**Robot-arm ride, 16 seats: product brief**

**Who and why**
- Small amusement parks want one eye-catching thrill ride on a small plot.
- Sixteen riders sit in a gondola that turns over between the arms of a giant robot, while the robot turns on its base.

**Riders**
- 1.40 to 1.90 m tall, 75 kg on average, 1,200 kg in all.
- Each locked shoulder restraint holds 900 N·m about its pivot: a 120 kg rider hanging at 2 g.
- No single fault may free a rider. Restraints stay locked without power.
- No seated rider can reach fixed structure with an arm or leg.

**Motion**
- Both motions are endless: robot at least 4 rpm, gondola at least 8 rpm, even with only one side loaded.
- The gondola holds at any angle without power.
- Staff can bring riders down and release them without power or air.

**Site**
- Flat concrete slab, bonded anchors.
- Everything that turns stays within a clear circle of 8.5 m. Height at most 5.3 m.
- Empty mass at most 9 t.
- Supply: 380 V, three phases, 11 kW installed.
- Outdoors all year: rain, sun, and wind of 100 km/h when closed.

**Upkeep**
- Drives and restraint locks can be replaced with the gondola in place.

**Business**
- 12 rides a year.
- Selling price about US$60,000.
- The maker is a ride builder with a steel fabrication shop and a plastics moulder. Its largest gear hob is module 6. Large sheets do not fit its deburring machine and are ground by hand.

**Design reasoning**

## What the brief asks in numbers

- **Gondola torque.** One loaded row, with its riders' weight 0.45 m from the axis, asks 8 × 75 × 9.81 × 0.45 = 2.6 kN·m. I size for more: all 1,200 kg on one side at 0.35 m, which is 4.1 kN·m.
- **Turntable torque.** About 70 kN turns. If all of it rolls at 2.6 m radius with a resistance of 0.015, that is 2.7 kN·m before acceleration.
- **Restraint.** 900 N·m on each bar, and either half of its lock must bear it alone.

## Fitting sixteen people between two arms

**1. Two rows of eight, back to back.** A single row at a 520 mm pitch is 8.3 m long before the arms are added, which breaks the 8.5 m circle. Two rows also balance about the axis.

**2. Axis at 1,700 mm, deck at 460.** The gondola sweeps a radius of about 1,130 mm, so it clears the deck by about 110 and the torso by about 120.

**3. One tube as a backbone.** The spine is 325 × 6 mm. Gondola and riders weigh about 30 kN. Over 4.3 m that gives 30 × 4.3 / 8 = 16 kN·m, or 34 MPa, which reverses at each turn. Seven 4 mm ribs and two end cheeks carry seats, locks and skin.

## Carrying arms that stand 2.8 m out

**4. A central slewing ring and twelve wheels.** With the ring alone, two 250 × 150 × 6 girders carry about 30 kN at each end, 2.1 m beyond the ring, and sag about 12 mm. A ring large enough to reach under the arms doesn't suit the price. So a ring of 1,260 mm pitch diameter centres the turntable, and bought 160 mm castors run under a 20 mm track at 2,600 mm radius. Each is shimmed to height.

**5. One fixed end, one floating end.** A second slewing ring locates the gondola at the driven arm. At the other arm a trunnion runs in a 22224 spherical roller bearing with 5 mm of float each way. The gondola grows about 2 mm over 40 °C; two fixed ends would push the arms apart.

**6. Uprights set on site.** Each 300 × 300 × 8 column stands on a 30 mm foot. Shims bring both pivots into line, then two dowel holes are reamed through foot and pad.

**7. A catch tube.** A 139.7 × 10 tube stands 5 mm clear in the driven arm's face plate. It carries the gondola if the ring fails.

## Turning both axes with module 6

**8. Pinion on ring.** A reducer on the gondola's own axis would have to give over 4 kN·m. A pinion on the ring's teeth cuts that by five. Module 6 is the largest hob, so both pairs use it.

| | Turntable | Gondola |
|---|---|---|
| Teeth | 30 on 210 | 24 on 120 |
| Reducer | 41:1 | 29:1 |
| Motor | 4 kW, 26.3 N·m | 5.5 kW, 36.2 N·m |
| Available | 26.3 × 287 × 0.90 = 6.8 kN·m | 36.2 × 145 × 0.92 = 4.8 kN·m |
| Needed | 2.7, plus acceleration | 4.1 |
| Speed | 1,450 / 287 = 5 rpm, limited to 4 by the inverter | 1,450 / 145 = 10 rpm |

The inverters give half as much torque again. The pinions then take about 1.46 and 1.45 kN·m, within the reducers' 1.55.

**9. Two gondola brakes.** The motor brake could hold 80 × 145 = 11.6 kN·m, but the reducer's rating limits this to 1.55 × 5 = 7.75, against the 4.1 needed. Dropped in motion it could load the reducer with 80 × 29 = 2.3 kN·m, so it must be set to 53 N·m (the turntable's to 37). A spring-applied caliper on the trunnion's disc works if the gear train breaks.

## Keeping riders in

**10. A ratchet, not a hydraulic lock.** A hydraulic lock is stepless, but takes oil through a rotary union and depends on sixteen sets of seals. Spring-loaded pawls lock by themselves, and air only releases them.

**11. Fine steps, shared load.** Eleven locked positions lie 3° apart, which is 29 mm at the hoop's cross-piece, 559 mm from the hinge. Four pawl teeth bear together. One pawl alone takes 900 / 0.0688 = 13.1 kN. Each flank of 2.4 × 12 mm then bears 114 MPa. The teeth are undercut by 6°, so load draws the pawl in.

**12. A hardened pawl rod.** The pawl's middle lies 20 mm from a rib, so 13.1 kN bends the 20 mm rod to about 320 MPa. Stainless 420, bought hardened with a yield of 600 MPa, carries that.

**13. Guarded release.** Each bar has two pawls, each with its own switch. One air cylinder lifts both, so its supply is guarded. A dual-channel valve feeds air only when both axes stand at home with brakes on. The union's air port opens only within 5° of the gondola's home. A lap belt is the second restraint.

## Making a giant for twelve customers a year

**14. Moulded and routed polythene.** Hand-laid glass fibre needs many hours for every set, and the price does not allow them. Rounded shells are rotation-moulded with 6 mm walls. Flat armour is routed from 40 mm plate. A welded steel bridge over the arms carries torso, shoulders and head.

**15. Room for the sun.** Polythene grows far more than steel. The forearm shells' outer walls are fixed to stubs on the columns, and their inner edges slip in 16 mm holes round 8 mm studs. Over 40 °C, 1 m of shell grows about 6 mm and the holes leave 4, so they must become slots.

## Power, air and rain

- A slip ring at the turntable's centre feeds the arms, by cables inside the columns.
- A rotary union on the trunnion passes air and signals through the trunnion's 50 mm bore. It floats with the trunnion; two screws in slots only stop it turning.
- The compressor rides in the idle arm. The control cabinet stands apart.
- Rain leaves through holes in seats, footwells and keel, and notches in the base drum.

## Making

- **Frames:** S355 plate and hollow section, cut, sawn and welded. Ring seats are faced after welding, because welding pulls them out of flat.
- **Covers:** laser-cut and folded sheet. Open edges of the large ones are ground off 0.4 mm by hand.
- **Deck:** twelve 5 mm aluminium sectors, to save mass.
- **Pinions, ratchets, pawls:** 16MnCr5, case-hardened. Pawl and ratchet flanks are ground so that four teeth share the load. The ratchet's bore stays soft for welding.
- **Trunnion:** 42CrMo4, turned, with a ground bearing seat.
- **Bought:** motors, reducers, slewing rings, castors, bearing, caliper, valves, air cylinders, gas springs, belts.

## Assembly and service

1. Anchor the base; fit wheels, drive and ring; set the backlash, then dowel the reducer.
2. Lower the turntable frame, bolt it to the ring, lay the deck.
3. Erect the driven upright. Fit out the gondola on trestles, with its slewing ring and trunnion, and bring it to the upright; fit its reducer and gear guard.
4. Bring in the idle upright; fit bearing, brake and union.
5. Bolt on the bridge, lower in the gondola motor, connect the cables. Those under the deck and behind the seats are laid before these are closed.
6. Fit shells, head and kerb.

With the shells above it off, the gondola motor lifts out through a notch in the bridge's foot, and its reducer leaves through the robot's foot. With the gondola's end disc and the idle arm's cuff shell off, the lock rods pull out through a slot in that arm.

## Check against the brief

- **16 riders, 1,200 kg:** two rows of eight seat them; fatigue of the spine's rib welds at ±34 MPa has to be worked out. The fit from 1.40 to 1.90 m is missed by usual proportions: the tallest sits 0.52 × 1,900 = 988 mm high under a canopy at 985, and the smallest has shoulders at 0.34 × 1,400 = 476 under a bar at 600. The canopy must be raised and the bar made to close lower, then both tested with people.
- **900 N·m restraint:** to be tested. The sums hold for the teeth's flanks and the pawl rod; tooth roots, welds and fatigue are open.
- **No single fault frees a rider:** to be tested. Two pawls and a lap belt provide for it, but both pawls share one rod and one release. The belt must be shown to hold a rider alone.
- **Locked without power:** met; springs hold the pawls in.
- **No limb reaches structure:** missed. The foot trough is open, and a tall rider who kicks a leg straight out could reach past the 110 mm gap. Operating rules can't hold a leg back, so before type approval and release each row needs a guard that keeps legs and arms from fixed structure and still opens without power. Its shape inside the gondola's sweep, its hinges and latch, and the kick that it must bear have to be worked out.
- **Speeds:** met, 4 and 10 rpm, both endless by slip ring and union.
- **Holding without power:** met by the motor brake. The caliper must hold 4.1 kN·m alone if the gear train breaks. With 15 kN of braking force it would give 15 × 0.26 = 3.9 and fall short, so it is bought with 20: 20 × 0.26 = 5.2 kN·m, a quarter in hand. The face plate has room for a body 185 mm wide; the maker's drawing must confirm that size.
- **Rescue:** battery, hand levers behind hatches, and a key that frees each seat in turn; to be tested. Without the battery a balanced gondola may not swing home, so its motor needs a hand crank, not yet in the model.
- **Slab:** 24 bonded M24 anchors, 216 mm deep; their loads and the slab's thickness are still needed.
- **Clear circle:** met, about 7.5 m over the shoulders. They overhang the 7 m kerb, so the site needs a fence.
- **Height:** met, 4.73 m.
- **Mass:** met on an estimate of 6.85 t.
- **11 kW installed:** met, as rated output. 4 + 5.5 + 0.55 kW of motors and 0.48 kW at 24 V make 10.5. At full load they draw about 10 / 0.87 + 0.5 = 12, so the buyer must say which is meant.
- **Weather and wind:** to be tested, but 100 km/h won't tip it: 0.48 kPa, doubled for its shape, on 7.5 × 4.7 m gives 80 kN·m, and the 58 kN that turn when it is empty resist 145 at 2.5 m. The shells' fixings need their own sum.
- **Replacement in place:** met by the layout for the locks, motors, pinions and the gondola's reducer. To be tested for the turntable's reducer: its dowels stand 31 mm up and the ring leaves 14 mm to lift it, so they must be drawn first. To change a slewing ring, the gondola or the turntable must be lifted off.
- **Price:** not costed, which must come before release. Castors, polythene shells and shared cut parts serve it.

Two more points stay open. A wheel is estimated to bear 22 kN of its rated 24.5 as a loaded arm passes. At 5 rpm it would roll at 2π × 2.6 × 5 / 60 = 1.36 m/s, or 4.9 km/h, while castors are commonly rated at 4. So the inverter limits the turntable to 4 rpm, which is 1.09 m/s, or 3.9 km/h. The load leaves only a tenth for shocks: what a wheel bears with them has to be worked out, and wheels rated for it must be chosen before release; larger ones would raise the deck. The turntable frame and the base are each welded as one, 6.1 and 5.6 m across, so road transport needs an abnormal load or added bolted joints. Where these would split the girders, the track and the legs, and what bolts they need, has to be worked out. The model still has the 160 mm castors, the round 16 mm holes and the canopy and bar as measured above, and lacks the limb guards, the hand crank and the bolted joints.

design.py (build123d, millimetres) builds the pieces and their assembly, and ends with product, the parts list, where each made piece names the folder of its shop programs. Its other words: bodies: what moves as one, the first standing still; joins: how the copies of a body hold; joints: a tree, each at 0 in the pose drawn; stops: copies that meet at the end of a range; loops: pins that close a linkage; couples: gears, screws, belts and cables; followers: pushed along until they touch; springs: their two ends; cables: drawn only; order: each copy with the way it comes from, and how far; show: about six seconds of the product at work; stands: false if it is held, hung or bolted down; mounted: what a wall, door or bench holds; part_of: the larger machine; carries: the load of its use; yearly: how many are made in a year; spec: the ratings, loads, sizes and flows of such a product; drives: what moves each axis; tools: tool points with their payload; tolerances: datums, sizes and fits that matter, by piece. Part 1 of 6:

FILE: design.py
"""Robot-arm ride: a gondola of sixteen seats turns between the arms of a giant robot that stands on a turntable."""

import math
from collections import defaultdict, namedtuple
from functools import cache

from build123d import *


# ---------------------------------------------------------------- sizes
# Heights are from the slab. An arm is given as the right one, at +x; the left is the same, turned half round.
CLEARANCE = {5: 5.5, 6: 6.6, 8: 9, 10: 11, 12: 13.5, 16: 17.5, 20: 22, 24: 26}  # ISO 273, medium
PITCH = {5: 0.8, 6: 1, 8: 1.25, 10: 1.5, 12: 1.75, 16: 2, 20: 2.5, 24: 3}
HEXAGON = {8: (13, 5.3), 12: (18, 7.5), 16: (24, 10), 20: (30, 12.5), 24: (36, 15)}  # across flats and head, ISO 4017
Key = namedtuple("Key", "w h in_shaft in_hub length")
KEYS = {28: Key(8, 7, 4, 3.3, 50), 38: Key(10, 8, 5, 3.3, 70), 60: Key(18, 11, 7, 4.4, 80), 120: Key(32, 18, 11, 7.4, 90)}  # by shaft, DIN 6885
DOWEL, LEAD_IN, ANCHOR_OUT = (16, 50), 1, 12
BOLT_FLANGE = {8: (17, 1.5), 12: (26, 2)}  # diameter and rim, DIN 6921
STUD_D, STUD_H, STUD_SHANK, STUD_PILOT = 42, 16, 8, 6.4  # dome studs
SCREW_SHANK, SCREW_PILOT = 6.3, 5  # tapping screws
DECK_SCREW, RETAINER_SCREW = (6, 20, 13.4), (16, 35, 33.6)  # countersunk: thread, length and head, ISO 10642
RIVET_NUT = {6: (9, 14, 8), 8: (11, 16, 10)}  # by thread: diameter, length, and length of thread
SHELL_NUT = (11, 19, 10)  # the same of the slotted M8 nut for the mouldings, whose legs fold out behind a wall of up to 7
NIPPLE, LUG = (8, 1, 5.5), (30, 30, 10)  # thread, pitch and length; a block tapped M8
LOOM_BUSH, PORT_BUSH, BARB = (14, 11, 4.3), (50, 46, 11), 0.4  # cable bushes: hole, bore and grip
THIN, THIN_R = 2, 2.5  # sheet covers and their inner bend radius
EDGE_BREAK = 0.4  # ground off the open edges of the large sheets before they are painted

# Kerb
KERB_R, KERB_INNER_R, KERB_H, KERB_SEGMENTS, KERB_SPAN, KERB_TURN = 3500, 3200, 180, 6, 59, 37.5
KERB_T, KERB_LUG, KERB_LUG_ANGLE, KERB_ANCHOR_R = 2, (100, 80, 6), 20, 3140

# Base
BASE_R, BASE_T, DRIVE_LOBE, BOX_LOBE, BOX_TURN = 650, 20, (1000, 360), (900, 280), -60
DRUM_R, DRUM_T, DRUM_PORT_Z, WEEP, WEEP_ANGLE = 530, 10, 88, (50, 20), 60  # rain leaves the drum by notches in its foot
SEAT_RING_D, SEAT_RING_BORE, SEAT_RING_T, FACING = 1080, 820, 25, 4  # each seat of a slewing ring is faced after welding, round a spigot that centres the ring
LEGS, LEG_TURN, LEG_BOX, LEG_END = 6, -30, (120, 40, 4), 2780
LEG_FOOT, LEG_ANCHOR = (300, 280), (2730, 105)
WHEELS, WHEEL_R, WHEEL_D, WHEEL_W, WHEEL_AXLE, WHEEL_POST_L = 2 * LEGS, 2600, 160, 80, 25, 180  # a wheel bears 22 kN as a loaded upright passes over it
WHEEL_PAD, CASTOR_PLATE, CASTOR_HOLES = (150, 190, 15), (140, 175, 8), (105, 140)  # ISO 22883 top plate
SHIM_T = 4  # a pack of shims sets each wheel to the track; it is drawn as one
HOME_R, HOME_BRACKET, HOME_FLAG = 1500, (50, 60, 5), (40, 40, 18)
SENSOR_D, SENSOR_REACH, SENSOR_TAIL, SENSOR_GAP = 18, 60, 30, 4
SUPPLY_BOX, SUPPLY_BOX_R, JUNCTION_BOX, JUNCTION_X, BOX_EAR = (160, 200, 150), 790, (180, 126, 120), 450, 15
COLLECTOR_D, COLLECTOR_FOOT, COLLECTOR_TOP, COLLECTOR_CORE, COLLECTOR_FLANGE, COLLECTOR_BORE = 130, (150, 150, 10), 270, 70, (110, 10), 50
COLLECTOR_SCREWS, COLLECTOR_PCD = 124, 90

# Drives
Slew = namedtuple("Slew", "module teeth race bore outer_h inner_h total_h outer_pcd inner_pcd bolts bolt outer_start")
Pinion = namedtuple("Pinion", "module teeth width bore")
Motor = namedtuple("Motor", "flange pcd spigot frame length brake shaft shaft_l")  # flanges to IEC 60072, B5
A1_RING, A2_RING = Slew(6, 210, 1060, 880, 80, 80, 100, 1160, 960, 36, 20, 5), Slew(6, 120, 580, 450, 72, 90, 102, 650, 510, 24, 16, 0)
A1_PINION, A2_PINION = Pinion(6, 30, 85, 60), Pinion(6, 24, 85, 60)
A1_MOTOR, A2_MOTOR = Motor(250, 215, 180, 176, 300, 120, 28, 60), Motor(300, 265, 230, 216, 350, 140, 38, 80)
A1_RATIO, A2_RATIO, BACKLASH, PRESSURE_ANGLE, HOB_TIP = 41, 29, 0.35, 20, 0.25
A1_CENTRES, A2_CENTRES = (A1_RING.module * (A1_RING.teeth + A1_PINION.teeth) // 2, A2_RING.module * (A2_RING.teeth + A2_PINION.teeth) // 2)
RETAINER_D, RETAINER_T, KEY_START, BALL_D, RING_THREAD = 80, 10, 2, 30, 36
REDUCER_W, REDUCER_BACK, REDUCER_FRONT, MOTOR_FACE, FLANGE_T = 230, 110, 260, 330, 15
A1_INPUT, A1_FOOT_T, A1_FEET = -62, 22, [(x, y) for x in (-60, 210) for y in (-138, 138)]
A1_DOWELS, DOWEL_SLOT_L = [(20, -138), (130, 138)], 18  # the foot has a hole, and a slot that points at it; the plate is reamed through them once the backlash is set
A2_INPUT, A2_CASE, A2_FLANGE_D, A2_FLANGE_T, A2_SPIGOT, A2_EARS = -200, (-315, -65), 330, 18, 170, [(x, y) for x in (-55, 55) for y in (-134, 134)]
TERMINAL_BOX, FIN_H, FINS, MOTOR_NECK, ENCODER, BELL_D = (70, 120, 130), 15, 16, 50, (60, 55), 110
HAND_LEVER, BRAKE_LEVER_ANGLE = (12, 220, 28), -53  # rod, reach and knob; the levers of both gondola brakes point at a hatch

# Turntable
DECK_R, DECK_Z, DECK_T, SECTORS = 3060, 460, 5, 12
SKIRT_BOTTOM, SKIRT_PANELS, SKIRT_STUDS, SKIRT_STUD_Z = 100, 6, 16, 280
GIRDER, GIRDER_Y, GIRDER_END = (250, 150, 6), 200, 3000
BEAM, LIGHT_PURLIN, TRACK_PURLIN, PURLIN_R = (50, 150, 3), (50, 80, 3), (100, 150, 4), (1700, 2560)
DECK_SCREW_R, DECK_SCREW_IN, GIRDER_SCREWS = (900, 1900, 2900), 13, [(x, 130) for x in (800, 1500, 2300)]
HUB_D, HUB_BORE, HUB_T, STRAP, STRAP_X, STRAP_SCREW_X = 1210, 500, 25, (930, 130, 5), 135, 290
SOCKET_HOLE, SOCKET_ANGLE = 50, 75  # each bolt of the inner ring comes under such a hole in the hub plate, to be tightened
TRACK_W, TRACK_T, TRACK_SEGMENTS, TRACK_TURN, TRACK_BRIDGE_T, BOLT_WAY_R = 90, 20, 6, 45, 30, 670
FRAME_TOP = DECK_Z - DECK_T
FRAME_Z = FRAME_TOP - GIRDER[1]
A1_RING_Z = FRAME_Z - HUB_T + FACING - A1_RING.total_h
A1_PINION_Z = FRAME_Z - HUB_T - A1_PINION.width
WHEEL_Z = FRAME_Z - TRACK_T - WHEEL_D / 2

# Uprights and pivots
AXIS_Z = 1700
PAD_X, PAD, PAD_CORNER, PAD_BOLTS, PAD_DOWELS, PAD_PORT = 2702, (600, 500, 30), 30, [(x, y) for x in range(-250, 251, 100) for y in (-205, 205)], [(-230, -100), (-130, 100)], 110
COLUMN_X, COLUMN, COLUMN_TOP, COLUMN_PORTS = 2820, (300, 300, 8), 2365, (1300, 1750, 2150)
CAP, CAP_BOLTS = (420, 420, 20), [(-180, -150), (-180, 150), (0, -180), (0, 180), (180, -45), (180, 45)]
FACE_X, FACE_T, FACE_HALF, FACE_Z, TOOLING_RIM, TOOLING_IN = 2200, 20, 350, (1085, 2100), 45, 15
WEB_PATH, WEB_T, WEB_R, WEB_Z, WEB_WINDOW = [(2220, 335), (2480, 335), (2700, 150), (2790, 150)], 10, 24, (1100, 2085), (130, 320)
CATCH_TUBE, CATCH_GAP, GUARD_R, GUARD_NOSE_R, GUARD_X, GUARD_LUG_ANGLES = (139.7, 10), 5, 400, 100, 2088, (50, 130)
ROD_SLOT_AT, ROD_SLOT, ROD_HOLE = (250, 195), (40, 250), 26  # the rods of the locks are pulled out here, with the gondola turned to suit
HAND_WINDOW, KEY_HOLE = (150, 290), 30  # behind each hatch the web has a window; through the hole a key tightens each screw of the toothed ring in turn
TRUNNION_BORE, TRUNNION_SPIGOT, TRUNNION_FLANGE, TRUNNION_PCD, TRUNNION_BOLTS = 50, (100, 8), (230, 22), 190, 8
TRUNNION_NECK, TRUNNION_THREAD, TRUNNION_STUB, RELIEFS, RELIEF_W = 140, (115, 2), 80, (139, 119, 112), 4
SPIGOT_FIT, HUB_FIT = 0.12, 0.04  # clearances
BEARING, BEARING_X, FLOAT = (120, 215, 58), 2237, 5  # 22224, ISO 15
HOUSING_D, HOUSING_SPIGOT, HOUSING_PCD, HOUSING_BOLTS, COVER_T, COVER_PILOT, NIPPLE_ANGLE = 295, (200, 10), 256, 6, 15, 3, 30
FRONT_SEAL, REAR_SEAL = (140, 170, 12), (150, 180, 12)  # ISO 6194
BRAKE_HUB_L, BRAKE_FLANGE, BRAKE_PILOT, BRAKE_PCD, BRAKE_BOLTS, BRAKE_DISC = 100, (240, 25), 160, 200, 8, (600, 15)
LOCKNUT, STUB_L = (150, 19), 40  # KM 23, ISO 2982
CALIPER, CALIPER_Z, CALIPER_FLANGE, CALIPER_BOLTS = (230, 185, 80), 305, (18, 280, 85), [(y, z) for y in (-120, 120) for z in (325, 370)]
COMPRESSOR_PLATE, COMPRESSOR_Z, COMPRESSOR_BOLTS, TANK, PUMP = (460, 220, 6), 1245, [(y, z) for y in (-215, 215) for z in (-90, 90)], (140, 380), (110, 260)
SAFETY_VALVE, SAFETY_VALVE_AT, SOLENOID = (80, 100, 55), (225, -250), (30, 45)
UNION_D, UNION_L, UNION_COLLAR, UNION_FOOT, UNION_FOOT_X, UNION_SCREW_Y = 130, 110, (104, 30), (60, 200, 4), 2535, 82
UNION_SLOT = (22, 11)  # the union rides on the trunnion and floats with it; two shoulder screws in these slots only keep it from turning
TORQUE_ARM_T, TORQUE_ARM_Z, TORQUE_ARM_UP, TORQUE_ARM_SCREWS, FLAG_R = 8, 1550, 65, [(y, 1595) for y in (-70, 70)], 205

WALL, EDGE_R, SMALL_EDGE_R, EDGE_BEVEL, RIM_H, SEAM = 6, 22, 16, 10, 30, 2
BANDS_OF_DOME = 8  # the helmet and the shoulders' caps and shields are shaped in conical bands
FOOT_X, FOOT_OUTER, FOOT_TOP, FOOT_RETURN, FOOT_SCREWS = 2400, 3040, 930, 65, [(y, z) for y in (-395, 395) for z in (560, 720)]
FOOT_STUDS, FOOT_STUD_Z, FOOT_OUTER_STUDS, FOOT_LUG_Y = (75, 250), 690, (-240, 0, 240), (-60, 60)
TOE_X, TOE_W, TOE_PROFILE, TOE_STUD_Z = 2460, 390, [(0, 890), (60, 890), (140, 777), (290, 670), (290, DECK_Z)], 550
ARM_HALF, ARM_CREASE, CHEEK_ANGLE, ARM_OUTER, ARM_FLARE = 430, 2740, 20, 3080, 14
WRIST_Z, CUFF_Z = (935, 1690), (1694, 2380)  # this seam, and those between the half shells, let the covers come off the frame
ARM_COVER_T, ARM_COVER_LIP, ARM_STUD_X, ARM_STUD_Z, ARM_COVER_HOLES = 3, 72, 2244, (1060, 1330, 1600, 1790, 2030, 2280), (300, 95)
ARM_SLOT, WRIST_SLOT = [(2150, 355), (2500, 355), (2680, 220), (3040, 220)], [(2150, 165), (2990, 165)]
HATCH = (180, 280), (2550, 1870)  # the opening behind each hatch plate, and its middle
ARM_STUB, ARM_SPIDER, SLIP_HOLE = (80, 50, 3), (400, 100), 16  # stubs on the column carry the shells' outer walls; at the arm cover they slip as the sun warms them
PLATE_T, PLATE_BEVEL, BEVEL_ANGLE, PLATE_CORNER = 40, 9, 30, 20
# An armour plate: the face of the arm that it lies on, its outline there, the studs that hold it, those that are ornaments, a window, and the studs that go on into a spider
Armour = namedtuple("Armour", "face outline fixed ornaments window through", defaults=[(), (), None, ()])
ARMOUR = {
    "Cuff plate": Armour("front", [(2275, 1900), (2315, 1900), (2445, 2130), (2685, 2140), (2738, 2060), (2738, 2420), (2660, 2505), (2275, 2455)], [(2680, 2270), (2360, 2280), (2335, 2090)], [(2530, 2300)]),
    "Hatch plate": Armour("front", [(2355, 1360), (2675, 1360), (2660, 1780), (2685, 2115), (2470, 2110), (2365, 1870)], [(2615, 2045), (2420, 1840), (2615, 1450), (2430, 1440)],
                          [(2520, 2040), (2620, 1870), (2615, 1670), (2420, 1660)]),
    "Wrist guard": Armour("front", [(2275, 945), (2770, 945), (2850, 1060), (2965, 1120), (2965, 1235), (2850, 1350), (2410, 1340), (2275, 1245)], [(2325, 1110)]),
    "Wrist pad": Armour("pad", [(2320, 980), (2745, 985), (2815, 1110), (2935, 1195), (2835, 1285), (2430, 1290), (2320, 1205), (2405, 1110)], [(2660, 1130), (2480, 1120)], [(2820, 1205)]),
    "Cheek plate": Armour("cheek", [(3, 2040), (160, 1790), (235, 1865), (390, 1885), (455, 2020), (190, 2375), (3, 2415)], [(110, 2130), (250, 1980)]),
    "Shin plate": Armour("cheek", [(3, 1370), (400, 1370), (175, 1545), (160, 1760), (3, 2000)]),
    "Wing plate": Armour("cheek", [(420, 1650), (525, 1605), (635, 2040), (540, 1990), (520, 1850), (405, 1780)], [(460, 1730), (520, 1790)]),
    "Crest plate": Armour("cheek", [(475, 2060), (640, 2085), (820, 2260), (830, 2720), (265, 2390)], [(430, 2260), (520, 2150)], [(765, 2590), (660, 2520), (500, 2420)], [(590, 2170), (765, 2275), (765, 2470)]),
    "Boss plate": Armour("outer", [(-290, 20), (290, 20), (285, 480), (150, 745), (-150, 745), (-285, 480)], [(-215, 430), (215, 430)], [(-130, 210), (130, 210)], through=[(-125, 665), (125, 665)]),
    "Spike plate": Armour("outer", [(-170, 785), (170, 785), (275, 880), (250, 1090), (110, 1300), (-110, 1300), (-250, 1090), (-275, 880)], [], [(0, 1245), (-205, 1060), (205, 1060)],
                          through=[(-175, 865), (175, 865)]),
    "Crown plate": Armour("outer", [(-115, 1320), (115, 1320), (120, 1600), (60, 1800), (-60, 1800), (-120, 1600)], [(-55, 1400), (55, 1400)], [(0, 1640)]),
}
HATCH_BUTTONS, SHIN_SCREWS = [(2520, 1885), (2520, 1690)], [(70, 1440), (70, 1620), (220, 1430)]
BOSS_AT, BOSS_R, BOSS_H, SPIKE_AT, SPIKE_R, SPIKE_L, SPIKE_TIP, SPIKE_TILT, SPIKE_DROP, HORN_SCREW_R = 470, 165, 205, 1010, 150, 230, 52, 28, 25, 75
BRIDGE, BRIDGE_Z, BRIDGE_FOOT_T, POST, SPIDER_T, SPIDER_RIM = (150, 200, 5), 3350, 8, (100, 100, 4), 8, 30
BRIDGE_FOOT, HUB_ROD = [(2610, 100), (2520, 230), (2520, 345), (2630, 345), (3090, 285), (3135, 230)], 210  # the motor lifts out through the notch in the foot
Coil = namedtuple("Coil", "x y wire pitch turns tube tube_l")
COILS, COIL_LEAN = {"Large": Coil(3040, 195, 16, 32, 11, 152.4, 400), "Small": Coil(2570, 295, 12, 26, 13, 76.1, 380)}, 20
DRAIN_D = 16  # under each coil's tube
SHOULDER_FACE = [(2750, 2735), (3030, 3070), (2980, 3350), (2250, 3565), (2140, 3330), (2200, 2905)]
SHOULDER_BEVELS, SHOULDER_HALF, SHOULDER_BEVEL = (45, 45, 135, 40, 30, 45), 560, 70
SHOULDER_HUB, SHOULDER_STUD_R, SHOULDER_DOME, SHOULDER_RING, HUB_BUTTON, HUB_STUDS = (2590, 3205), 215, (178, 105, 125), (215, 16), (130, 32), 7
LINK_BODY = [(1150, 3165), (1620, 3130), (2145, 2990), (2068, 3570), (1720, 3740), (1400, 3815), (1050, 3735), (870, 3440)]
LINK_ROOT, LINK_ROOT_HALF, LINK_HALF, LINK_BEVEL = [(646, 3225), (646, 3520)], 190, 340, 35
LINK_PLATE = Armour("link", [(1145, 3205), (1615, 3235), (1700, 3625), (1440, 3790), (1085, 3715), (965, 3490)])
LINK_PANEL, LINK_PANEL_SCREWS = [(620, 70), (780, 190), (1120, 205), (1230, 120)], [(780, 80), (950, 160), (1120, 80)]  # half of the panel under the link, from the link's root
LINK_HUB, LINK_STUD_R, LINK_DOME, SMALL_RING = (1330, 3500), 178, (135, 60, 80), (105, 10)
BACK_RIM = 50  # the flange that is left round the back of a half shell
SHIELD_AXIS, SHIELD_SUNK = [(3790, 2500), (2980, 3230)], 305
SHIELD_CREST = [(0, 270), (110, 365), (240, 450), (400, 520), (565, 560), (745, 582), (930, 580), (1030, 545), (1085, 455), (1100, 300)]
SHIELD_PLAN = [(55, 0, 130), (330, 340, 600), (950, 500, 330), (1140, 190, 300)]
SHELL_SEAT, SHELL_BOLTS, SHIELD_SEAT_AT, UPPER_ARM_SEAT_Z = (240, 400), (180, 320), 620, 2550  # the plates that carry the shields and the upper arms
GUSSET_FOOT, GUSSET_TOP, GUSSET_T = 3120, [(3035, 2990), (2920, 2850)], 6
UPPER_ARM, UPPER_ARM_HALF, UPPER_ARM_EDGE_R = [(2235, 2843), (2245, 2710), (2320, 2570), (2420, 2408), (2712, 2408), (2712, 2696)], 235, 40
SHOULDER_CAP, CAP_AT, CAP_SCREWS = (515, 230), 370, [(180, -120), (330, -280), (520, -120)]
TORSO_Z, TORSO_FLAT = 3335, 260
CHEST_PROFILE = [(2, 0), (2, 380), (170, 380), (205, 355), (330, 350), (365, 325), (470, 315), (540, 280), (540, 0)]
BELLY_PROFILE = [(2, 0), (2, 380), (150, 380), (185, 355), (310, 352), (345, 327), (470, 323), (505, 292), (625, 290), (660, 255), (770, 248), (805, 210), (900, 185), (900, 0)]
TORSO_SPIDER, TORSO_SCREW_X, BREAST_R, BREAST_DROP, BREAST_STUDS = (760, 100), 345, (195, 315), 25, (-10, 25, 60)
GEM, GEM_Z, GEM_SCREWS = (270, 140, 110), 3350, [(-70, 3428), (70, 3428), (0, 3272)]
FLANK_STUDS = [(3, 75, 5), (5, 60, 17)]  # on the chest's sides: the stretch of its profile, how far along it, and the angle above the middle
COLLAR_PROFILE = [(0, 3715), (500, 3715), (800, 3862), (800, 3905), (520, 3975), (0, 3975)]
COLLAR_SEAM = (10, 4, 30)  # the groove under the collar's front: radius, depth, and what it leaves at each end
HELMET_R, HELMET_Z, HELMET_CROWN, FOREHEAD_STUDS = 490, 4230, 4712, (-42, -25, 25, 42)
Band = namedtuple("Band", "z tilt span profile")  # the profile is measured out from the helmet
BANDS = {"Jaw": Band(4035, 0, 110, [(0, -55), (80, -55), (80, 20), (55, 55), (0, 55)]),
         "Visor": Band(4195, 0, 130, [(0, -85), (90, -85), (90, 20), (50, 85), (0, 85)]),
         "Brow": Band(HELMET_Z, 30, 124, [(0, -35), (90, -35), (90, 20), (60, 35), (0, 35)])}
EAR, EAR_Z, EAR_TURN = (300, 170, 90), 4160, 12
LIMITER, LIMITER_HOLE = (14, 2.5), 14.5  # a tube takes the pull of each stud that passes through a hollow moulding

# Gondola. A section is given for the front row, as the distance from the middle plane and the height
ROW, SEAT_PITCH, RIB_T, RIB_CORNER = 8, 520, 4, 7.2
SPINE, END_PLATE_T, DRIVE_SPIGOT_H, DRIVE_PLATE_D, IDLE_PLATE_D, CHEEK_BORE = (325, 6), 20, 5, 760, 430, 370
SPINE_GAP, LANDS, LAND_SPAN = 1.6, 4, 40  # a rib's bore takes the tube as it is rolled; its lands, of so many degrees, are dressed to the tube and welded
INSIDE = ROW * SEAT_PITCH / 2 - RIB_T / 2
OUTSIDE = INSIDE + RIB_T
TROUGH, TROUGH_T, TROUGH_R = [(1, 760), (350, 760), (1060, 1295), (1015, 1470), (986, 1470)], 3, 7
STUD_ROWS, KEEL_ROW, TROUGH_STUDS, TROUGH_STUD_PITCH, LIP_STUD = (50, 220, 385, 550, 705, 845), 230, 18, 228, 140
BOARD_EDGES, FOOTWELL, PANEL_T, PANEL_R = (250, 698), [(600, 1128), (770, 1128), (1026, 1321)], 1.5, 6
RAIN_HOLE, KEEL_DRAIN_AT = 12, 300  # at each seat: in its pan and floor, in the footwell and in the keel
LINER_TOP, LINER_GAP = (989, 1466), 2  # the liner covers the studs' points in the trough's lip
BACK_WALL, ROOF_Z, ROOF_LIP, ROOF_STUD_AT = [(30, 2155), (30, 2440), (200, 2480), (478, 2480)], 2500, 20, 450
HOOD, HOOD_SLOT, HOOD_SCREW_X, HOOD_SCREW_Z = [(30, 2190), (30, 2146), (180, 2146), (180, 2035)], (48, 92), (-1820, -780, 780, 1820), 2172
STRINGER, SEAT_RAIL, SEAT_BOLT_X, SEAT_BOLT_AT, SEAT_PLUG = (25, 25, 2), (40, 12), 145, (130, 390), (36, 40, 7)  # the bolts lie so far behind the pan's edge
SEAT_TUBE, SEAT_TUBE_HOLE = (21.3, 3.6), 21.5  # each seat bolt is tightened on such a tube, and not on the plastic
RIB_WAIST = [(232, 1800), (178, 1900)]
RIB_WINDOWS = [[(50, 830), (330, 830), (540, 1000), (530, 1130), (50, 1130)], [(50, 1190), (170, 1190), (170, 1450), (50, 1450)], [(290, 1190), (545, 1190), (595, 1380), (290, 1255)]]
CHEEK_EDGE, CHEEK_NECK = [(730, 1410), (725, 1505), (650, 1815)], (182, 2150)  # the idle cheek is cut back to the neck; the drive cheek is a full wall, and shuts in the gears
END_DISC, END_DISC_STUDS, END_DISC_HELD = (960, 480, 20), ((435, 14), (310, 8)), 150  # the studs so near the middle plane hold it: their nuts lie behind the seats
KEEPER, KEEPER_AT, KEEPER_SCREWS = (290, 196, 6), 348, [(0, 320), (0, 410)]  # the plate under each half of the disc; the rods of the locks are screwed to the upper one
# A seat takes a rider of 1.40 to 1.90 m: it is 985 from under his hips to the canopy, and 600 to 675 to the bar on his shoulders
SEAT_W, SEAT_INNER_W, SEAT_COVE = 510, 410, 35
SEAT_FOOT, SEAT_TOP, SEAT_FOOT_R = (175, 715), [(655, 1815, 45), (335, 1850, 45), (305, 2025, 30), (175, 2025, 30)], 20
PAN_EDGE, PAN_SLOPE, PAN_T, SEAT_BACK, SEAT_DRAINS = (693, 1616), 22, 118, [(222, 2030), (270, 1445)], (400, 565)  # the pan falls rearward from its front edge
HORN, HORN_FLAT, HORN_SLOPE = [(125, -8), (62, 10, 25), (28, 95, 25)], 80, 28
HEAD_PLATE_W, HEAD_PLATE_Z, HEAD_SCREWS = 200, (2040, 2310, 2350), ((85, 2056), (60, 2333))  # the headrest's foot, top and flange; its screws in the hood and in the wall
NECK_OVAL, NECK_OVAL_Z, PAD_GAP, PAD_H, PAD_EDGE, PAD_DRAFT = (136, 140), 2115, 18, 50, 12, 3
BELT, BELT_LEAN, BELT_ARCH, BELT_PLATE, BUCKLE = (48, 2), 50, [(0, 40), (30, 110), (30, 170), (-60, 250)], (36, 115, 3), (75, 20, 52)  # the lap belt, as it lies on a rider

HINGE_Y, HINGE_Z, BAR_SWING, OVER_TRAVEL = -110, 2060, 65, 1.5
# The hoop is open: the head passes between its legs, and its cross-piece stays 525 from the hinge, where a tall rider's forehead is at 480
HOOP_TUBE, HOOP_R, HOOP_ARM, HOOP_RISE, HOOP_LEG, HOOP_LEAN = (40, 5), 150, 373, 18, 430, 16
HOOP_BEND_R, SLEEVE_D, SLEEVE_GAP, SLEEVE_FROM, LAP_SLEEVE_LEG = 80, 68, 30, 125, 25
HANDLE_D, HANDLE_SPAN, HANDLE_H, HANDLE_R, HANDLE_AT = 16, 104, 52, 28, 260
HINGE_ROD, HUB_TUBE, HUB_END, HUB_L, BUSH, BUSH_PRESS, BUSH_PLAY = 30, (50, 8), 46, 510, (36, 30, 46, 2.5), 0.04, 0.16
ROD_NOSE, ROD_CHAMFER, ROD_THREAD, ROD_ROOM = 12, 1.5, 20, 3  # a rod stands so far beyond the drive cheek, in a wide hole of the drive plate
JIG_HOLE, JIG_AT = 8, (40, 120)  # a ground bar through both ratchets clocks them to each other and to the hoop while they are welded
LOCK_X, LOCK_T, RATCHET_R, RATCHET_END, RATCHET_RAMP = 238, 12, 56, 75, 16
LOCK_RANGE, TOOTH_PITCH, PAWL_TEETH = 30, 3, 4  # the bar locks at each pitch until it is so far open; the teeth of a pawl bear together
TOOTH_R, TOOTH_START, TOOTH_BACK, TOOTH_FILLET = (66, 70), -6, 42, 0.5  # root and tip; the angle of the lowest flank, and that of a tooth's back from the radius
HOOK, HOOK_GAP = 6, 0.5  # teeth and pawl are undercut by this angle, so that the load draws the pawl in; the bar is pushed down by the gap to free it
STOP_ROD, STOP_R, STOP_ANGLE = 16, 40, 255
PAWL_ROD, PAWL_PIVOT, PAWL_SPACER = 20, (64, -92), (26.9, 3.2)
PAWL_TIP, PAWL_BLUNT, PAWL_BACK = 67, 0.6, 90  # the points of its teeth are cut back by so much
PAWL_FLANKS = [(71.5, -13, 6), (66, -48, 20), (42, -80, 15), (-28, -88, 3), (-28, -102, 3), (42, -102, 8), (54, -122, 15), (54, -162, 1), (58, -162, 0.5),
                (58, -175, 0.5), (54, -175, 1), (54, -181, 1), (72, -181, 3), (92, -92, 60)]
TRAY, TRAY_TOP, TRAY_T, TONGUE = (-34, 22), -166, 5, (7, 12)
PAWL_SPRING = dict(wire=1.2, outer=12, active_coils=13, free_length=52, fitted_length=36)
CYLINDER, CYLINDER_AT, CYLINDER_SCREW_X, PISTON, STROKE, PUSH_PLATE, RELEASE_BAR, RELEASE_SCREW_X = (80, 40, 45), 2, 34, (32, 8), 10, (54, 24, 8), (490, 24, 8), 11
RELEASE_ROD, RELEASE_ROD_AT, RELEASE_TONGUE, RELEASE_HOLE = (6, 190), 37, 18, 12  # without air, the attendant's key screws onto this rod through the hood, and draws it up
STRUT_FOOT, STRUT_CRANK, STRUT_ANGLE, STRUT_TUBE, STRUT_ROD, STRUT_EYE_T, STRUT_SPARE, STRUT_BOSS_D = (-48, -190), 45, 210, (19, 120), 8, 8, 4, 25
PIVOT_SCREW, PIVOT_THREAD, PIVOT_HEAD = (10, 12), (8, 13), (16, 7)  # ISO 7379
LOCK_SWITCH_AT, LOCK_SWITCH, HOSE_AT, LOOM_V, LOOM_D, FEED_X, FEED_ANGLE = -22, (12, 67, 10), 10, -198, LOOM_BUSH[0], -1940, 38

# ---------------------------------------------------------------- helpers
BOTTOM, TOP = (Align.CENTER, Align.CENTER, Align.MIN), (Align.CENTER, Align.CENTER, Align.MAX)
UP, DOWN, FRONT, BACK, OUT, IN = (0, 0, 1), (0, 0, -1), (0, -1, 0), (0, 1, 0), (1, 0, 0), (-1, 0, 0)
Drill = namedtuple("Drill", "at along d depth pitch reamed sunk thread", defaults=[0, False, 0, 0])  # tapped if it has a pitch: right through, or as deep as thread; sunk: its countersink
Window = namedtuple("Window", "plane outline corner depth fall", defaults=[0])  # routed; a wall that slopes falls so much toward the plane's -y
DRILLED, WINDOWS = defaultdict(list), defaultdict(list)


def sin(degrees):
    return math.sin(math.radians(degrees))


def cos(degrees):
    return math.cos(math.radians(degrees))


def tan(degrees):
    return math.tan(math.radians(degrees))


def polar(r, angle, centre=(0, 0)):
    return centre[0] + r * cos(angle), centre[1] + r * sin(angle)


def around(r, count, start=0, centre=(0, 0)):
    return [polar(r, start + k * 360 / count, centre) for k in range(count)]


def corners(w, h, centre=(0, 0)):
    return [(centre[0] + i * w / 2, centre[1] + j * h / 2) for i, j in ((-1, -1), (1, -1), (1, 1), (-1, 1))]


def both_sides(half, flip=0):
    """A whole outline from the half on one side of an axis; flip is the coordinate that changes sign."""
    return [*half, *[tuple(-v if k == flip else v for k, v in enumerate(p)) for p in reversed(half) if p[flip]]]


def along(a, b, distance, left=0):
    """The point at a distance from a toward b, and so far to the left of that line."""
    way = (Vector(b[:2]) - Vector(a[:2])).normalized()
    return a[0] + way.X * distance - way.Y * left, a[1] + way.Y * distance + way.X * left


def shifted(points, left, closed=False):
    """The line that runs beside these points, so far to the left of each stretch."""
    ends = [*points[1:], points[0]] if closed else points[1:]
    lefts = left if isinstance(left, tuple) else [left] * len(ends)
    lines = [(Vector(along(a, b, 0, d)), Vector(b) - Vector(a)) for a, b, d in zip(points, ends, lefts)]
    pairs = zip([lines[-1], *lines], lines) if closed else zip(lines, lines[1:])
    met = [tuple(p + u * ((q - p).cross(v).Z / u.cross(v).Z))[:2] for (p, u), (q, v) in pairs]
    return met if closed else [tuple(lines[0][0])[:2], *met, tuple(lines[-1][0] + lines[-1][1])[:2]]


def outline(points, radius=0):
    """A face through these corners, each rounded by its third number, or else by the radius."""
    spots, turns = [Vector(p[0], p[1]) for p in points], []
    for k, spot in enumerate(spots):
        r = points[k][2] if len(points[k]) > 2 else radius
        back, on = (spots[k - 1] - spot).normalized(), (spots[(k + 1) % len(spots)] - spot).normalized()
        half = back.get_angle(on) / 2
        if r and half < 89.99:
            turns.append((spot + back * (r / tan(half)), spot + (back + on).normalized() * (r / sin(half) - r), spot + on * (r / tan(half))))
        else:
            turns.append((spot,))
    edges = []
    for before, turn in zip([turns[-1], *turns], turns):
        edges += [Edge.make_line(before[-1], turn[0])] + ([Edge.make_three_point_arc(*turn)] if len(turn) > 1 else [])
    face = Face(Wire(edges))
    return face if face.normal_at().Z > 0 else -face


def folded(path, t, r):
    """The section of a folded sheet: one face follows the path, the metal lies to its left, r is the inner radius."""
    lefts = [(Vector(b) - Vector(a)).cross(Vector(c) - Vector(b)).Z > 0 for a, b, c in zip(path, path[1:], path[2:])]
    near = zip(path, [0, *[r + t * left for left in lefts], 0])
    far = zip(shifted(path, t), [0, *[r + t * (not left) for left in lefts], 0])
    return outline([(*p, radius) for p, radius in [*near, *reversed(list(far))]])


def arc_strip(inner, outer, span):
    """A piece of a ring, even about +x."""
    with BuildSketch() as strip:
        with BuildLine():
            for r in (inner, outer):
                CenterArc((0, 0), r, -span / 2, span)
            for angle in (-span / 2, span / 2):
                Line(polar(inner, angle), polar(outer, angle))
        make_face()
    return strip.sketch


def holes_in(plane, points, d, depth, pitch=0, **words):
    """Holes that go in square to a plane."""
    return [Drill(plane.from_local_coords(p), -plane.z_dir, d, depth, pitch, **words) for p in points]


def taps_in(plane, points, size, depth):
    return holes_in(plane, points, size, depth, PITCH[size])


def nut_holes(plane, points, wall=WALL):
    """Holes for the rivet nuts that take the studs."""
    return holes_in(plane, points, SHELL_NUT[0], wall)


def limiter_holes(plane, points, t):
    """A stud's way through a hollow moulding: its own hole in the face, and a wider one in the back for its limiter."""
    return holes_in(plane, points, CLEARANCE[8], WALL) + [h._replace(at=h.at + h.along * t, along=-h.along) for h in holes_in(plane, points, LIMITER_HOLE, WALL)]


def level(z):
    return Plane.XY.offset(z)


def drill(holes):
    """Cuts holes in the part that is being built. They start above a face, which may be curved."""
    alike = defaultdict(list)
    for hole in holes:
        alike[hole._replace(at=None, along=None)].append(Plane(hole.at, z_dir=hole.along).offset(-1))
    for hole, mouths in alike.items():
        with Locations(mouths):
            Cylinder((hole.d - hole.pitch if hole.thread else hole.d) / 2, hole.depth + 2, align=BOTTOM, mode=Mode.SUBTRACT)
            if hole.thread:
                Cylinder(hole.d / 2, hole.thread + 1, align=BOTTOM, mode=Mode.SUBTRACT)
            if hole.sunk:
                Cone(hole.sunk / 2 + 1, 1, hole.sunk / 2, align=BOTTOM, mode=Mode.SUBTRACT)


def punch(points, d):
    """Cuts round holes in the sketch that is being drawn."""
    with Locations(points):
        Circle(d / 2, mode=Mode.SUBTRACT)


def box_corner(wall):
    return 2 * wall  # EN 10219


def box_tube(section, length, holes=(), mitres=(0, 0)):
    """A hollow section along +x. A mitre moves its end by tan(mitre) times y."""
    w, h, wall = section
    with BuildPart() as tube:
        with BuildSketch(Plane.YZ.offset(-w)):
            RectangleRounded(w, h, box_corner(wall))
            RectangleRounded(w - 2 * wall, h - 2 * wall, box_corner(wall) - wall, mode=Mode.SUBTRACT)
        extrude(amount=length + 2 * w)
        split(bisect_by=Plane((0, 0, 0), z_dir=(1, -tan(mitres[0]), 0)))
        split(bisect_by=Plane((length, 0, 0), z_dir=(-1, tan(mitres[1]), 0)))
        drill(holes)
    return tube.part


def round_tube(d, wall, length, holes=(), mitres=(0, 0)):
    """A tube along +x, or a rod if it has no wall."""
    with BuildPart() as tube:
        with BuildSketch(Plane.YZ.offset(-d)):
            Circle(d / 2)
            if wall:
                Circle(d / 2 - wall, mode=Mode.SUBTRACT)
        extrude(amount=length + 2 * d)
        split(bisect_by=Plane((0, 0, 0), z_dir=(1, -tan(mitres[0]), 0)))
        split(bisect_by=Plane((length, 0, 0), z_dir=(-1, tan(mitres[1]), 0)))
        drill(holes)
    return tube.part


def flat(size, holes=(), cut=(), corner=4):
    """A rectangular plate with drilled holes, and with cut ones: (points, diameter)."""
    with BuildPart() as plate:
        with BuildSketch():
            RectangleRounded(size[0], size[1], corner)
            for points, d in cut:
                punch(points, d)
        extrude(amount=size[2])
        drill(holes)
    return plate.part


def disc(d, bore, t, holes=(), cut=()):
    """A round plate with drilled holes, and with cut ones: (points, diameter)."""
    with BuildPart() as plate:
        with BuildSketch():
            Circle(d / 2)
            for points, size in [([(0, 0)], bore), *cut] if bore else cut:
                punch(points, size)
        extrude(amount=t)
        drill(holes)
    return plate.part


def faced(plate, name):
    """A plate with the seat of a slewing ring."""
    seat, t = RING_SEATS[name], plate.bounding_box().size.Z
    low = t - seat.depth if seat.on_top else 0
    with BuildPart() as machined:
        add(plate)
        add(turned(ring(seat.spigot - SPIGOT_FIT, seat.recess or plate.bounding_box().diagonal, low, low + seat.depth)), mode=Mode.SUBTRACT)
    return machined.part


def rolled(r, t, span, height, holes=()):
    """A strip rolled to the outer radius r, even about +x."""
    with BuildPart() as strip:
        extrude(arc_strip(r - t, r, span), height)
        drill(holes)
    return strip.part


def turned(profile, holes=()):
    """A body of revolution about z from corners (radius, height)."""
    with BuildPart() as body:
        revolve(Plane.XZ * outline(profile), Axis.Z)
        drill(holes)
    return body.part


def mirrored(part, plane=Plane.YZ):
    with BuildPart() as other_hand:
        mirror(part, about=plane)
    return other_hand.part


def facetted(points, wall=0, r=EDGE_R):
    """The convex body through these corners with its edges rounded, less a wall all round."""
    with BuildPart() as body:
        ConvexPolyhedron(points)
        for facet in [Plane(face.center(), z_dir=face.normal_at()) for face in body.faces()]:
            split(bisect_by=facet.offset(-r), keep=Keep.BOTTOM)
        offset(amount=r - wall, kind=Kind.ARC)
    return body.part


def bevelled(points, size):
    """An open line with each of its corners cut off, so far along both stretches."""
    return [points[0], *[along(at, other, size) for before, at, after in zip(points, points[1:], points[2:]) for other in (before, after)], points[-1]]


def inset(section, wall):
    """A section, less a wall all round."""
    with BuildSketch() as inner:
        add(section)
        if wall:
            offset(amount=-wall, kind=Kind.INTERSECTION)
    return inner.sketch


def revolved(half, wall):
    """The body of revolution about z, less a wall; half its section starts and ends on the axis."""
    with BuildPart() as body:
        with BuildSketch(Plane.XZ):
            add(inset(half + half.mirror(Plane.YZ), wall))
            split(bisect_by=Plane.YZ)
        revolve(axis=Axis.Z)
    return body.part


def domed(rim, centre, crown, bands=0):
    """Half a section: straight from the axis along the rim's corners, then round a sphere about the height centre, up to the height crown."""
    r = math.dist(rim[-1], (0, centre))
    start, end = (math.degrees(math.asin(min(1, (z - centre) / r))) for z in (rim[-1][1], crown))
    with BuildSketch() as half:
        with BuildLine():
            if bands:
                Polyline([polar(r, start + (end - start) * k / bands, (0, centre)) for k in range(bands + 1)])
            else:
                CenterArc((0, centre), r, start, end - start)
            Polyline(*([polar(r, end, (0, centre))] if end < 90 else []), (0, crown), (0, rim[0][1]), *rim)
        make_face()
    return half.sketch.face()


def bevelled_foot(r, z=0):
    return [(r - EDGE_BEVEL, z), (r, z + EDGE_BEVEL)]


def eased(wall, angle=90):
    """The bevel on an edge of this angle, as it is so far inside the skin."""
    return EDGE_BEVEL - wall * (1 / sin(angle / 2) - 1) / cos(angle / 2)


def shell(skin, name):
    """A rotation-moulded piece: its skin, hollowed to an even wall, then routed and drilled."""
    with BuildPart() as hollow:
        add(skin(0))
        add(skin(WALL), mode=Mode.SUBTRACT)
        for window in WINDOWS[name]:
            extrude(window.plane.offset(1) * outline(window.outline, window.corner), -window.depth - 1, mode=Mode.SUBTRACT)
        drill(DRILLED[name])
    return hollow.part


def armour(plate, holes):
    """A routed plate with a bevelled edge."""
    with BuildPart() as routed:
        with BuildSketch():
            add(outline(plate.outline, PLATE_CORNER))
            if plate.window:
                add(outline(plate.window, PLATE_CORNER / 2), mode=Mode.SUBTRACT)
        extrude(amount=PLATE_T)
        top = routed.faces().sort_by(Axis.Z)[-1]
        chamfer(top.outer_wire().edges(), PLATE_BEVEL, PLATE_BEVEL / tan(BEVEL_ANGLE), reference=top)
        drill(holes)
    return routed.part


def gear_outline(module, teeth, turn=0, hobbed=True):
    """Involute teeth drawn in arcs, with the middle of one at the angle turn. The root of a bought ring is drawn plain"""
    pitch_r = module * teeth / 2
    base_r, root_r, tip_r = pitch_r * cos(PRESSURE_ANGLE), pitch_r - 1.25 * module, pitch_r + module

    def involute(r):
        angle = math.acos(min(base_r / r, 1))
        return math.degrees(math.tan(angle) - angle)

    def flank(r):
        """A point of the tooth's side: its radius, and its angle from the middle of the tooth."""
        return r, 90 / teeth - math.degrees(BACKLASH / 4 / pitch_r) + involute(pitch_r) - involute(r)

    def root_fillet(slope):
        """What the round tip of the hob leaves, where its normal has this slope."""
        tip, depth = HOB_TIP * module, (1.25 - HOB_TIP) * module
        lateral, rolled_by = math.pi * module / 4 + BACKLASH / 4 - depth * tan(PRESSURE_ANGLE) - tip / cos(PRESSURE_ANGLE), depth / tan(slope)
        x, y = pitch_r - depth - tip * sin(slope), rolled_by + tip * cos(slope)
        return math.hypot(x, y), 180 / teeth - math.degrees(math.atan2(y, x) + (lateral - rolled_by) / pitch_r)

    side = [root_fillet(slope) for slope in (90, 55, 35, 25, PRESSURE_ANGLE)] if hobbed else [flank(root_r)]
    steps, start = 4 if hobbed else 2, side[-1][0]
    side += [flank(start + (tip_r - start) * (k / steps) ** 1.5) for k in range(1, steps + 1)]
    tooth = [*[(r, -half) for r, half in side], (tip_r, 0), *side[::-1], (root_r, 180 / teeth)]
    points = [polar(r, turn + k * 360 / teeth + angle) for k in range(teeth) for r, angle in tooth]
    return Face(Wire([Edge.make_three_point_arc(*arc) for arc in zip(points[::2], points[1::2], [*points[2::2], points[0]])]))


# ---------------------------------------------------------------- standard parts
@cache
def make_hex_bolt(size, length):
    with BuildPart() as bolt:
        with BuildSketch():
            RegularPolygon(HEXAGON[size][0] / 2, 6, major_radius=False)
        extrude(amount=HEXAGON[size][1])
        Cylinder(size / 2, length, align=TOP)
    return bolt.part


@cache
def make_flange_bolt(size, length):
    d, t = BOLT_FLANGE[size]
    with BuildPart() as bolt:
        add(make_hex_bolt(size, length))
        Cylinder(d / 2, t, align=BOTTOM)
    return bolt.part


def socketed(profile, flats, depth):
    """A turned screw with a hexagon socket in its top."""
    with BuildPart() as screw:
        add(turned(profile))
        with BuildSketch(level(max(p[1] for p in profile))):
            RegularPolygon(flats / 2, 6, major_radius=False)
        extrude(amount=-depth, mode=Mode.SUBTRACT)
    return screw.part


def shank(d, length):
    return [(0, -length), (d / 2, -length), (d / 2, 0)]


@cache
def make_cap_screw(size, length):
    head, flats = {5: (8.5, 4), 6: (10, 5), 8: (13, 6), 16: (24, 14)}[size]
    return socketed([*shank(size, length), (head / 2, 0), (head / 2, size), (0, size)], flats, size * 0.55)


def countersunk(size, flats):
    d, length, head = size
    return socketed([(0, -length), (d / 2, -length), (d / 2, (d - head) / 2), (head / 2, 0), (0, 0)], flats, flats / 2)


@cache
def make_countersunk_screw():
    return countersunk(DECK_SCREW, 4)


@cache
def make_retainer_screw():
    return countersunk(RETAINER_SCREW, 10)


@cache
def make_set_screw():
    return socketed([*shank(8, 12), (0, 0)], 4, 4)


@cache
def make_pivot_screw():
    """A shoulder screw; its origin is where the shoulder bears."""
    (d, length), (head, h) = PIVOT_SCREW, PIVOT_HEAD
    return socketed([*shank(*PIVOT_THREAD), (d / 2, 0), (d / 2, length), (head / 2, length), (head / 2, length + h), (0, length + h)], 5, 4)


@cache
def make_tapping_screw(length):
    return turned([(0, -length), (0.65, -length), (SCREW_SHANK / 2, 5 - length), (SCREW_SHANK / 2, 0), (6, 0), (6, 3), (4, 5.2), (0, 5.2)])


@cache
def make_stud(length):
    """A screw with a wide washer, under a bright dome that snaps on; the three are drawn as one"""
    r = STUD_D / 2
    return turned([*shank(STUD_SHANK, length), (r, 0), (r * 0.78, STUD_H * 0.6), (r * 0.33, STUD_H), (0, STUD_H)])


@cache
def make_anchor(size, grip):
    """A bonded anchor with its nut. It goes nine diameters into the slab; only what stands above is drawn"""
    with BuildPart() as anchor:
        with BuildSketch():
            RegularPolygon(HEXAGON[size][0] / 2, 6, major_radius=False)
        extrude(amount=0.9 * size)
        Cylinder(size / 2, size + ANCHOR_OUT, align=BOTTOM)
        Cylinder(size / 2, grip, align=TOP)
    return anchor.part


@cache
def make_dowel():
    d, length = DOWEL
    return turned([(0, 0), (d * 0.4, 0), (d / 2, d / 10), (d / 2, length - d / 10), (d * 0.4, length), (0, length)])


@cache
def make_hub_rod():
    return turned([*shank(STUD_SHANK, HUB_ROD), (0, 0)])


@cache
def make_release_rod():
    return turned([*shank(*RELEASE_ROD), (0, 0)])


@cache
def make_key(shaft):
    key = KEYS[shaft]
    with BuildPart() as parallel:
        with BuildSketch():
            SlotOverall(key.length, key.w)
        extrude(amount=key.h)
    return parallel.part


def key_place(shaft, z):
    """The floor of a keyway on the +x side of a shaft; the key begins at z."""
    return Plane((shaft / 2 - KEYS[shaft].in_shaft, 0, z + KEYS[shaft].length / 2), UP, OUT)


def shaft_keyway(shaft, z):
    with Locations(key_place(shaft, z)):
        add(make_key(shaft), mode=Mode.SUBTRACT)


def hub_keyway(shaft, z, length):
    with Locations((0, 0, z)):
        Box(shaft / 2 + KEYS[shaft].in_hub, KEYS[shaft].w, length, align=(Align.MIN, Align.CENTER, Align.MIN), mode=Mode.SUBTRACT)


def ring(bore, d, z0, z1):
    return [(bore / 2, z0), (d / 2, z0), (d / 2, z1), (bore / 2, z1)]


@cache
def make_rivet_nut(size):
    """It stands flush with the wall; the fold that it throws up behind the wall is left out"""
    return turned(ring(size, RIVET_NUT[size][0], -RIVET_NUT[size][1], 0))


@cache
def make_shell_nut():
    """As it is set; the four legs that lie against the back of the wall are left out"""
    return turned(ring(STUD_SHANK, SHELL_NUT[0], -SHELL_NUT[1], 0))


def barbed(d, grip):
    """The outside of a sleeve that snaps through a hole, from its tip to its head."""
    return [(d / 2 - BARB, -grip - 3), (d / 2 + BARB, -grip), (d / 2 - 0.1, -grip), (d / 2 - 0.1, 0)]


@cache
def make_cable_bush(size):
    d, bore, grip = size
    return turned([(bore / 2, -grip - 3), *barbed(d, grip), (d / 2 + 2, 0), (d / 2 + 2, 2), (bore / 2, 2)])


@cache
def make_seat_plug():
    d, head, grip = SEAT_PLUG
    return turned([(0, -1), (d / 2 - 1.5, -1), (d / 2 - 1.5, -grip - 3), *barbed(d, grip), (head / 2, 0), (head / 2 - 2, 1), (0, 1)])


@cache
def make_grease_nipple():
    with BuildPart() as nipple:
        add(turned([*shank(NIPPLE[0], NIPPLE[2]), (2.4, 3), (2.4, 5.5), (3.25, 7.5), (2, 9.5), (0, 9.5)]))
        with BuildSketch():
            RegularPolygon(4.5, 6, major_radius=False)
        extrude(amount=3)
    return nipple.part

@cache
def make_seal(size):
    bore, d, w = size
    return turned([(bore / 2, w * 0.2), (bore / 2 + 6, 0), (d / 2, 0), (d / 2, w), (bore / 2 + 6, w), (bore / 2, w * 0.4)])


@cache
def make_sensor(d, reach, tail):
    """An inductive switch with its lock nut; like a screw, it points to -z from where the nut bears."""
    with BuildPart() as sensor:
        with BuildSketch():
            RegularPolygon(d * 0.68, 6, major_radius=False)
        extrude(amount=4)
        Cylinder(d / 2, reach, align=TOP)
        Cylinder(d / 2, tail, align=BOTTOM)
    return sensor.part


def box_ears(size):
    return [(side * (size[0] + BOX_EAR) / 2, k * size[1] / 3) for side in (-1, 1) for k in (-1, 1)]


@cache
def make_terminal_box(size):
    with BuildPart() as box:
        Box(*size, align=BOTTOM)
        fillet(box.edges().filter_by(Axis.Z), 6)
        add(flat((size[0] + 2 * BOX_EAR, size[1], 3), cut=[(box_ears(size), CLEARANCE[6])]))
    return box.part


# ---------------------------------------------------------------- kerb
KERB_WALL_H = KERB_H - KERB_T
KERB_LUG_R = math.sqrt(KERB_INNER_R ** 2 - (KERB_LUG[1] / 2) ** 2) - KERB_LUG[0] / 2


@cache
def make_kerb_top():
    with BuildPart() as top:
        extrude(arc_strip(KERB_INNER_R, KERB_R, KERB_SPAN), KERB_T)
    return top.part


@cache
def make_kerb_face():
    return rolled(KERB_R, KERB_T, KERB_SPAN, KERB_WALL_H)


@cache
def make_kerb_back():
    return rolled(KERB_INNER_R + KERB_T, KERB_T, KERB_SPAN, KERB_WALL_H)


@cache
def make_kerb_rib():
    return flat((KERB_R - KERB_INNER_R - 2 * KERB_T, KERB_WALL_H, KERB_T))


@cache
def make_kerb_lug():
    return flat(KERB_LUG, cut=[([(KERB_ANCHOR_R - KERB_LUG_R, 0)], CLEARANCE[16])])


# ---------------------------------------------------------------- base
def turned_by(points, angle, shift=(0, 0)):
    return [tuple(Vector(x + shift[0], y + shift[1]).rotate(Axis.Z, angle))[:2] for x, y in points]


def inner_bolts(slew):
    return around(slew.inner_pcd / 2, slew.bolts, 180 / slew.bolts)


def outer_bolts(slew):
    return around(slew.outer_pcd / 2, slew.bolts, slew.outer_start)


def toothed_bore(slew):
    return slew.race + 2


RingSeat = namedtuple("RingSeat", "spigot depth on_top recess", defaults=[0])  # it runs out at the plate's rim, unless it is a recess of that diameter
RING_SEATS = {"Seat ring": RingSeat(A1_RING.bore, FACING, True), "Hub plate": RingSeat(toothed_bore(A1_RING), FACING, False),
              "Drive face plate": RingSeat(A2_RING.bore, FACING, False, A2_RING.race + 10), "Drive plate": RingSeat(toothed_bore(A2_RING), DRIVE_SPIGOT_H, True)}
TOOLING = {name: around(seat.spigot / 2 - TOOLING_IN, 4, 45) for name, seat in RING_SEATS.items()}  # screws hold a plate there while it is milled
SEAT_RING_Z = A1_RING_Z + FACING - SEAT_RING_T
DRUM_H, LEG_TOP = SEAT_RING_Z - BASE_T, BASE_T + LEG_BOX[1]
A1_FOOT_BOLTS, SUPPLY_SCREWS = turned_by(A1_FEET, 0, (A1_CENTRES, 0)), turned_by(box_ears(SUPPLY_BOX), BOX_TURN, (SUPPLY_BOX_R, 0))
COLLECTOR_FEET, COLLECTOR_HEAD = corners(COLLECTOR_SCREWS, COLLECTOR_SCREWS), around(COLLECTOR_PCD / 2, 4, 45)
DRILLED["Base plate"] = taps_in(level(BASE_T), A1_FOOT_BOLTS, 16, BASE_T) + taps_in(level(BASE_T), COLLECTOR_FEET, 8, BASE_T) + taps_in(level(BASE_T), SUPPLY_SCREWS, 6, BASE_T)
A1_DOWEL_AT = turned_by(A1_DOWELS, 0, (A1_CENTRES, 0))
DRILLED["Base plate"] += holes_in(level(BASE_T), A1_DOWEL_AT, DOWEL[0], BASE_T, reamed=True)
DRILLED["Drum half"] = holes_in(Plane.YZ.offset(DRUM_R), [(0, DRUM_PORT_Z - BASE_T)], PORT_BUSH[0], DRUM_T)
DRILLED["Seat ring"] = taps_in(level(SEAT_RING_T - FACING), inner_bolts(A1_RING), A1_RING.bolt, SEAT_RING_T - FACING)
DRILLED["Wheel pad"] = taps_in(level(WHEEL_PAD[2]), corners(*CASTOR_HOLES), 12, WHEEL_PAD[2])
HOME_SEAT = FRAME_Z - HOME_FLAG[2] - SENSOR_GAP - SENSOR_REACH
DRILLED["Home bracket"] = holes_in(level(HOME_SEAT + HOME_BRACKET[2]), [(0, 0)], SENSOR_D, HOME_BRACKET[2], 1)


@cache
def make_base_plate():
    with BuildPart() as plate:
        with BuildSketch() as plan:
            Circle(BASE_R)
            for lobe, turn in ((DRIVE_LOBE, 0), (BOX_LOBE, BOX_TURN)):
                Rectangle(*lobe, rotation=turn, align=(Align.MIN, Align.CENTER))
            fillet([v for v in plan.vertices() if v.Y], PAD_CORNER)
        extrude(amount=BASE_T)
        drill(DRILLED["Base plate"])
    return plate.part


@cache
def make_drum_half():
    with BuildPart() as half:
        add(rolled(DRUM_R, DRUM_T, 180, DRUM_H, DRILLED["Drum half"]))
        for side in (-1, 1):
            extrude(Rot(0, 0, side * WEEP_ANGLE) * arc_strip(DRUM_R - 2 * DRUM_T, DRUM_R + DRUM_T, math.degrees(WEEP[0] / DRUM_R)), WEEP[1], mode=Mode.SUBTRACT)
    return half.part


@cache
def make_seat_ring():
    return faced(disc(SEAT_RING_D, SEAT_RING_BORE, SEAT_RING_T, DRILLED["Seat ring"]), "Seat ring")


@cache
def make_leg():
    return box_tube(LEG_BOX, LEG_END - DRUM_R)


@cache
def make_wheel_post():
    return box_tube(LEG_BOX, WHEEL_POST_L)


LEG_FOOT_R = LEG_ANCHOR[0] - LEG_FOOT[0] / 4
LEG_ANCHORS = [(LEG_ANCHOR[0] - LEG_FOOT_R, side * LEG_ANCHOR[1]) for side in (-1, 1)]


@cache
def make_leg_foot():
    return flat((*LEG_FOOT, BASE_T), cut=[(LEG_ANCHORS, CLEARANCE[24])], corner=PAD_CORNER)


@cache
def make_wheel_pad():
    return flat(WHEEL_PAD, DRILLED["Wheel pad"], corner=10)


@cache
def make_home_bracket():
    w, reach, t = HOME_BRACKET
    with BuildPart() as bracket:
        extrude(Plane.XZ * folded([(-reach * 0.6, LEG_TOP), (-reach * 0.6, HOME_SEAT), (reach * 0.4, HOME_SEAT)], t, t), w / 2, both=True)
        drill(DRILLED["Home bracket"])
    return bracket.part


CASTOR_Z = LEG_TOP + WHEEL_PAD[2] + SHIM_T


@cache
def make_wheel_shim():
    return flat((*CASTOR_PLATE[:2], SHIM_T), cut=[(corners(*CASTOR_HOLES), CLEARANCE[12])], corner=10)


@cache
def make_castor_fork():
    axle = WHEEL_Z - CASTOR_Z
    with BuildPart() as fork:
        add(flat(CASTOR_PLATE, cut=[(corners(*CASTOR_HOLES), CLEARANCE[12])], corner=10))
        for x in (-WHEEL_W / 2 - 8.5, WHEEL_W / 2 + 0.5):
            extrude(Plane.YZ.offset(x) * outline(both_sides([(55, 0), (22, axle + 25, 15)])), 8)
        with Locations((0, 0, axle)):
            Cylinder(WHEEL_AXLE / 2, WHEEL_W + 25, rotation=(0, 90, 0))
    return fork.part


@cache
def make_castor_wheel():
    half = [(WHEEL_AXLE / 2 + 0.05, WHEEL_W / 2), (25, WHEEL_W / 2), (30, 6), (55, 6), (60, WHEEL_W / 2), (WHEEL_D / 2, WHEEL_W / 2 - 2)]
    return turned(both_sides(half, 1))


@cache
def make_collector_stator():
    with BuildPart() as stator:
        add(flat(COLLECTOR_FOOT, cut=[(COLLECTOR_FEET, CLEARANCE[8])]))
        Cylinder(COLLECTOR_D / 2, COLLECTOR_TOP - BASE_T, align=BOTTOM)
        add(turned(collector_core(0.1)), mode=Mode.SUBTRACT)
    return stator.part


def collector_core(play):
    r, top = COLLECTOR_CORE / 2 + play, COLLECTOR_TOP - BASE_T
    return [(0, 20 - play), (r + 10, 20 - play), (r + 10, top - 20 + play), (r, top - 20 + play), (r, top + 1), (0, top + 1)]


COLLECTOR_TAPS = taps_in(level(FRAME_Z - BASE_T), COLLECTOR_HEAD, 6, COLLECTOR_FLANGE[1])


@cache
def make_collector_rotor():
    (d, t), top = COLLECTOR_FLANGE, FRAME_Z - BASE_T
    return turned([*collector_core(0)[:-2], (COLLECTOR_CORE / 2, top - t), (d / 2, top - t), (d / 2, top), (0, top)], COLLECTOR_TAPS)


# ---------------------------------------------------------------- drives
def ball_race(slew, play):
    """The track of a slewing ring's balls, which are drawn as one ridge on the inner ring"""
    add(turned(around(BALL_D / 2 + play, 4, 0, (slew.race / 2, (slew.total_h - slew.outer_h + slew.inner_h) / 2))), mode=Mode.SUBTRACT if play else Mode.ADD)


A2_RING_TAPS = taps_in(Plane((0, 0, 0), OUT, DOWN), inner_bolts(A2_RING), A2_RING.bolt, RING_THREAD)
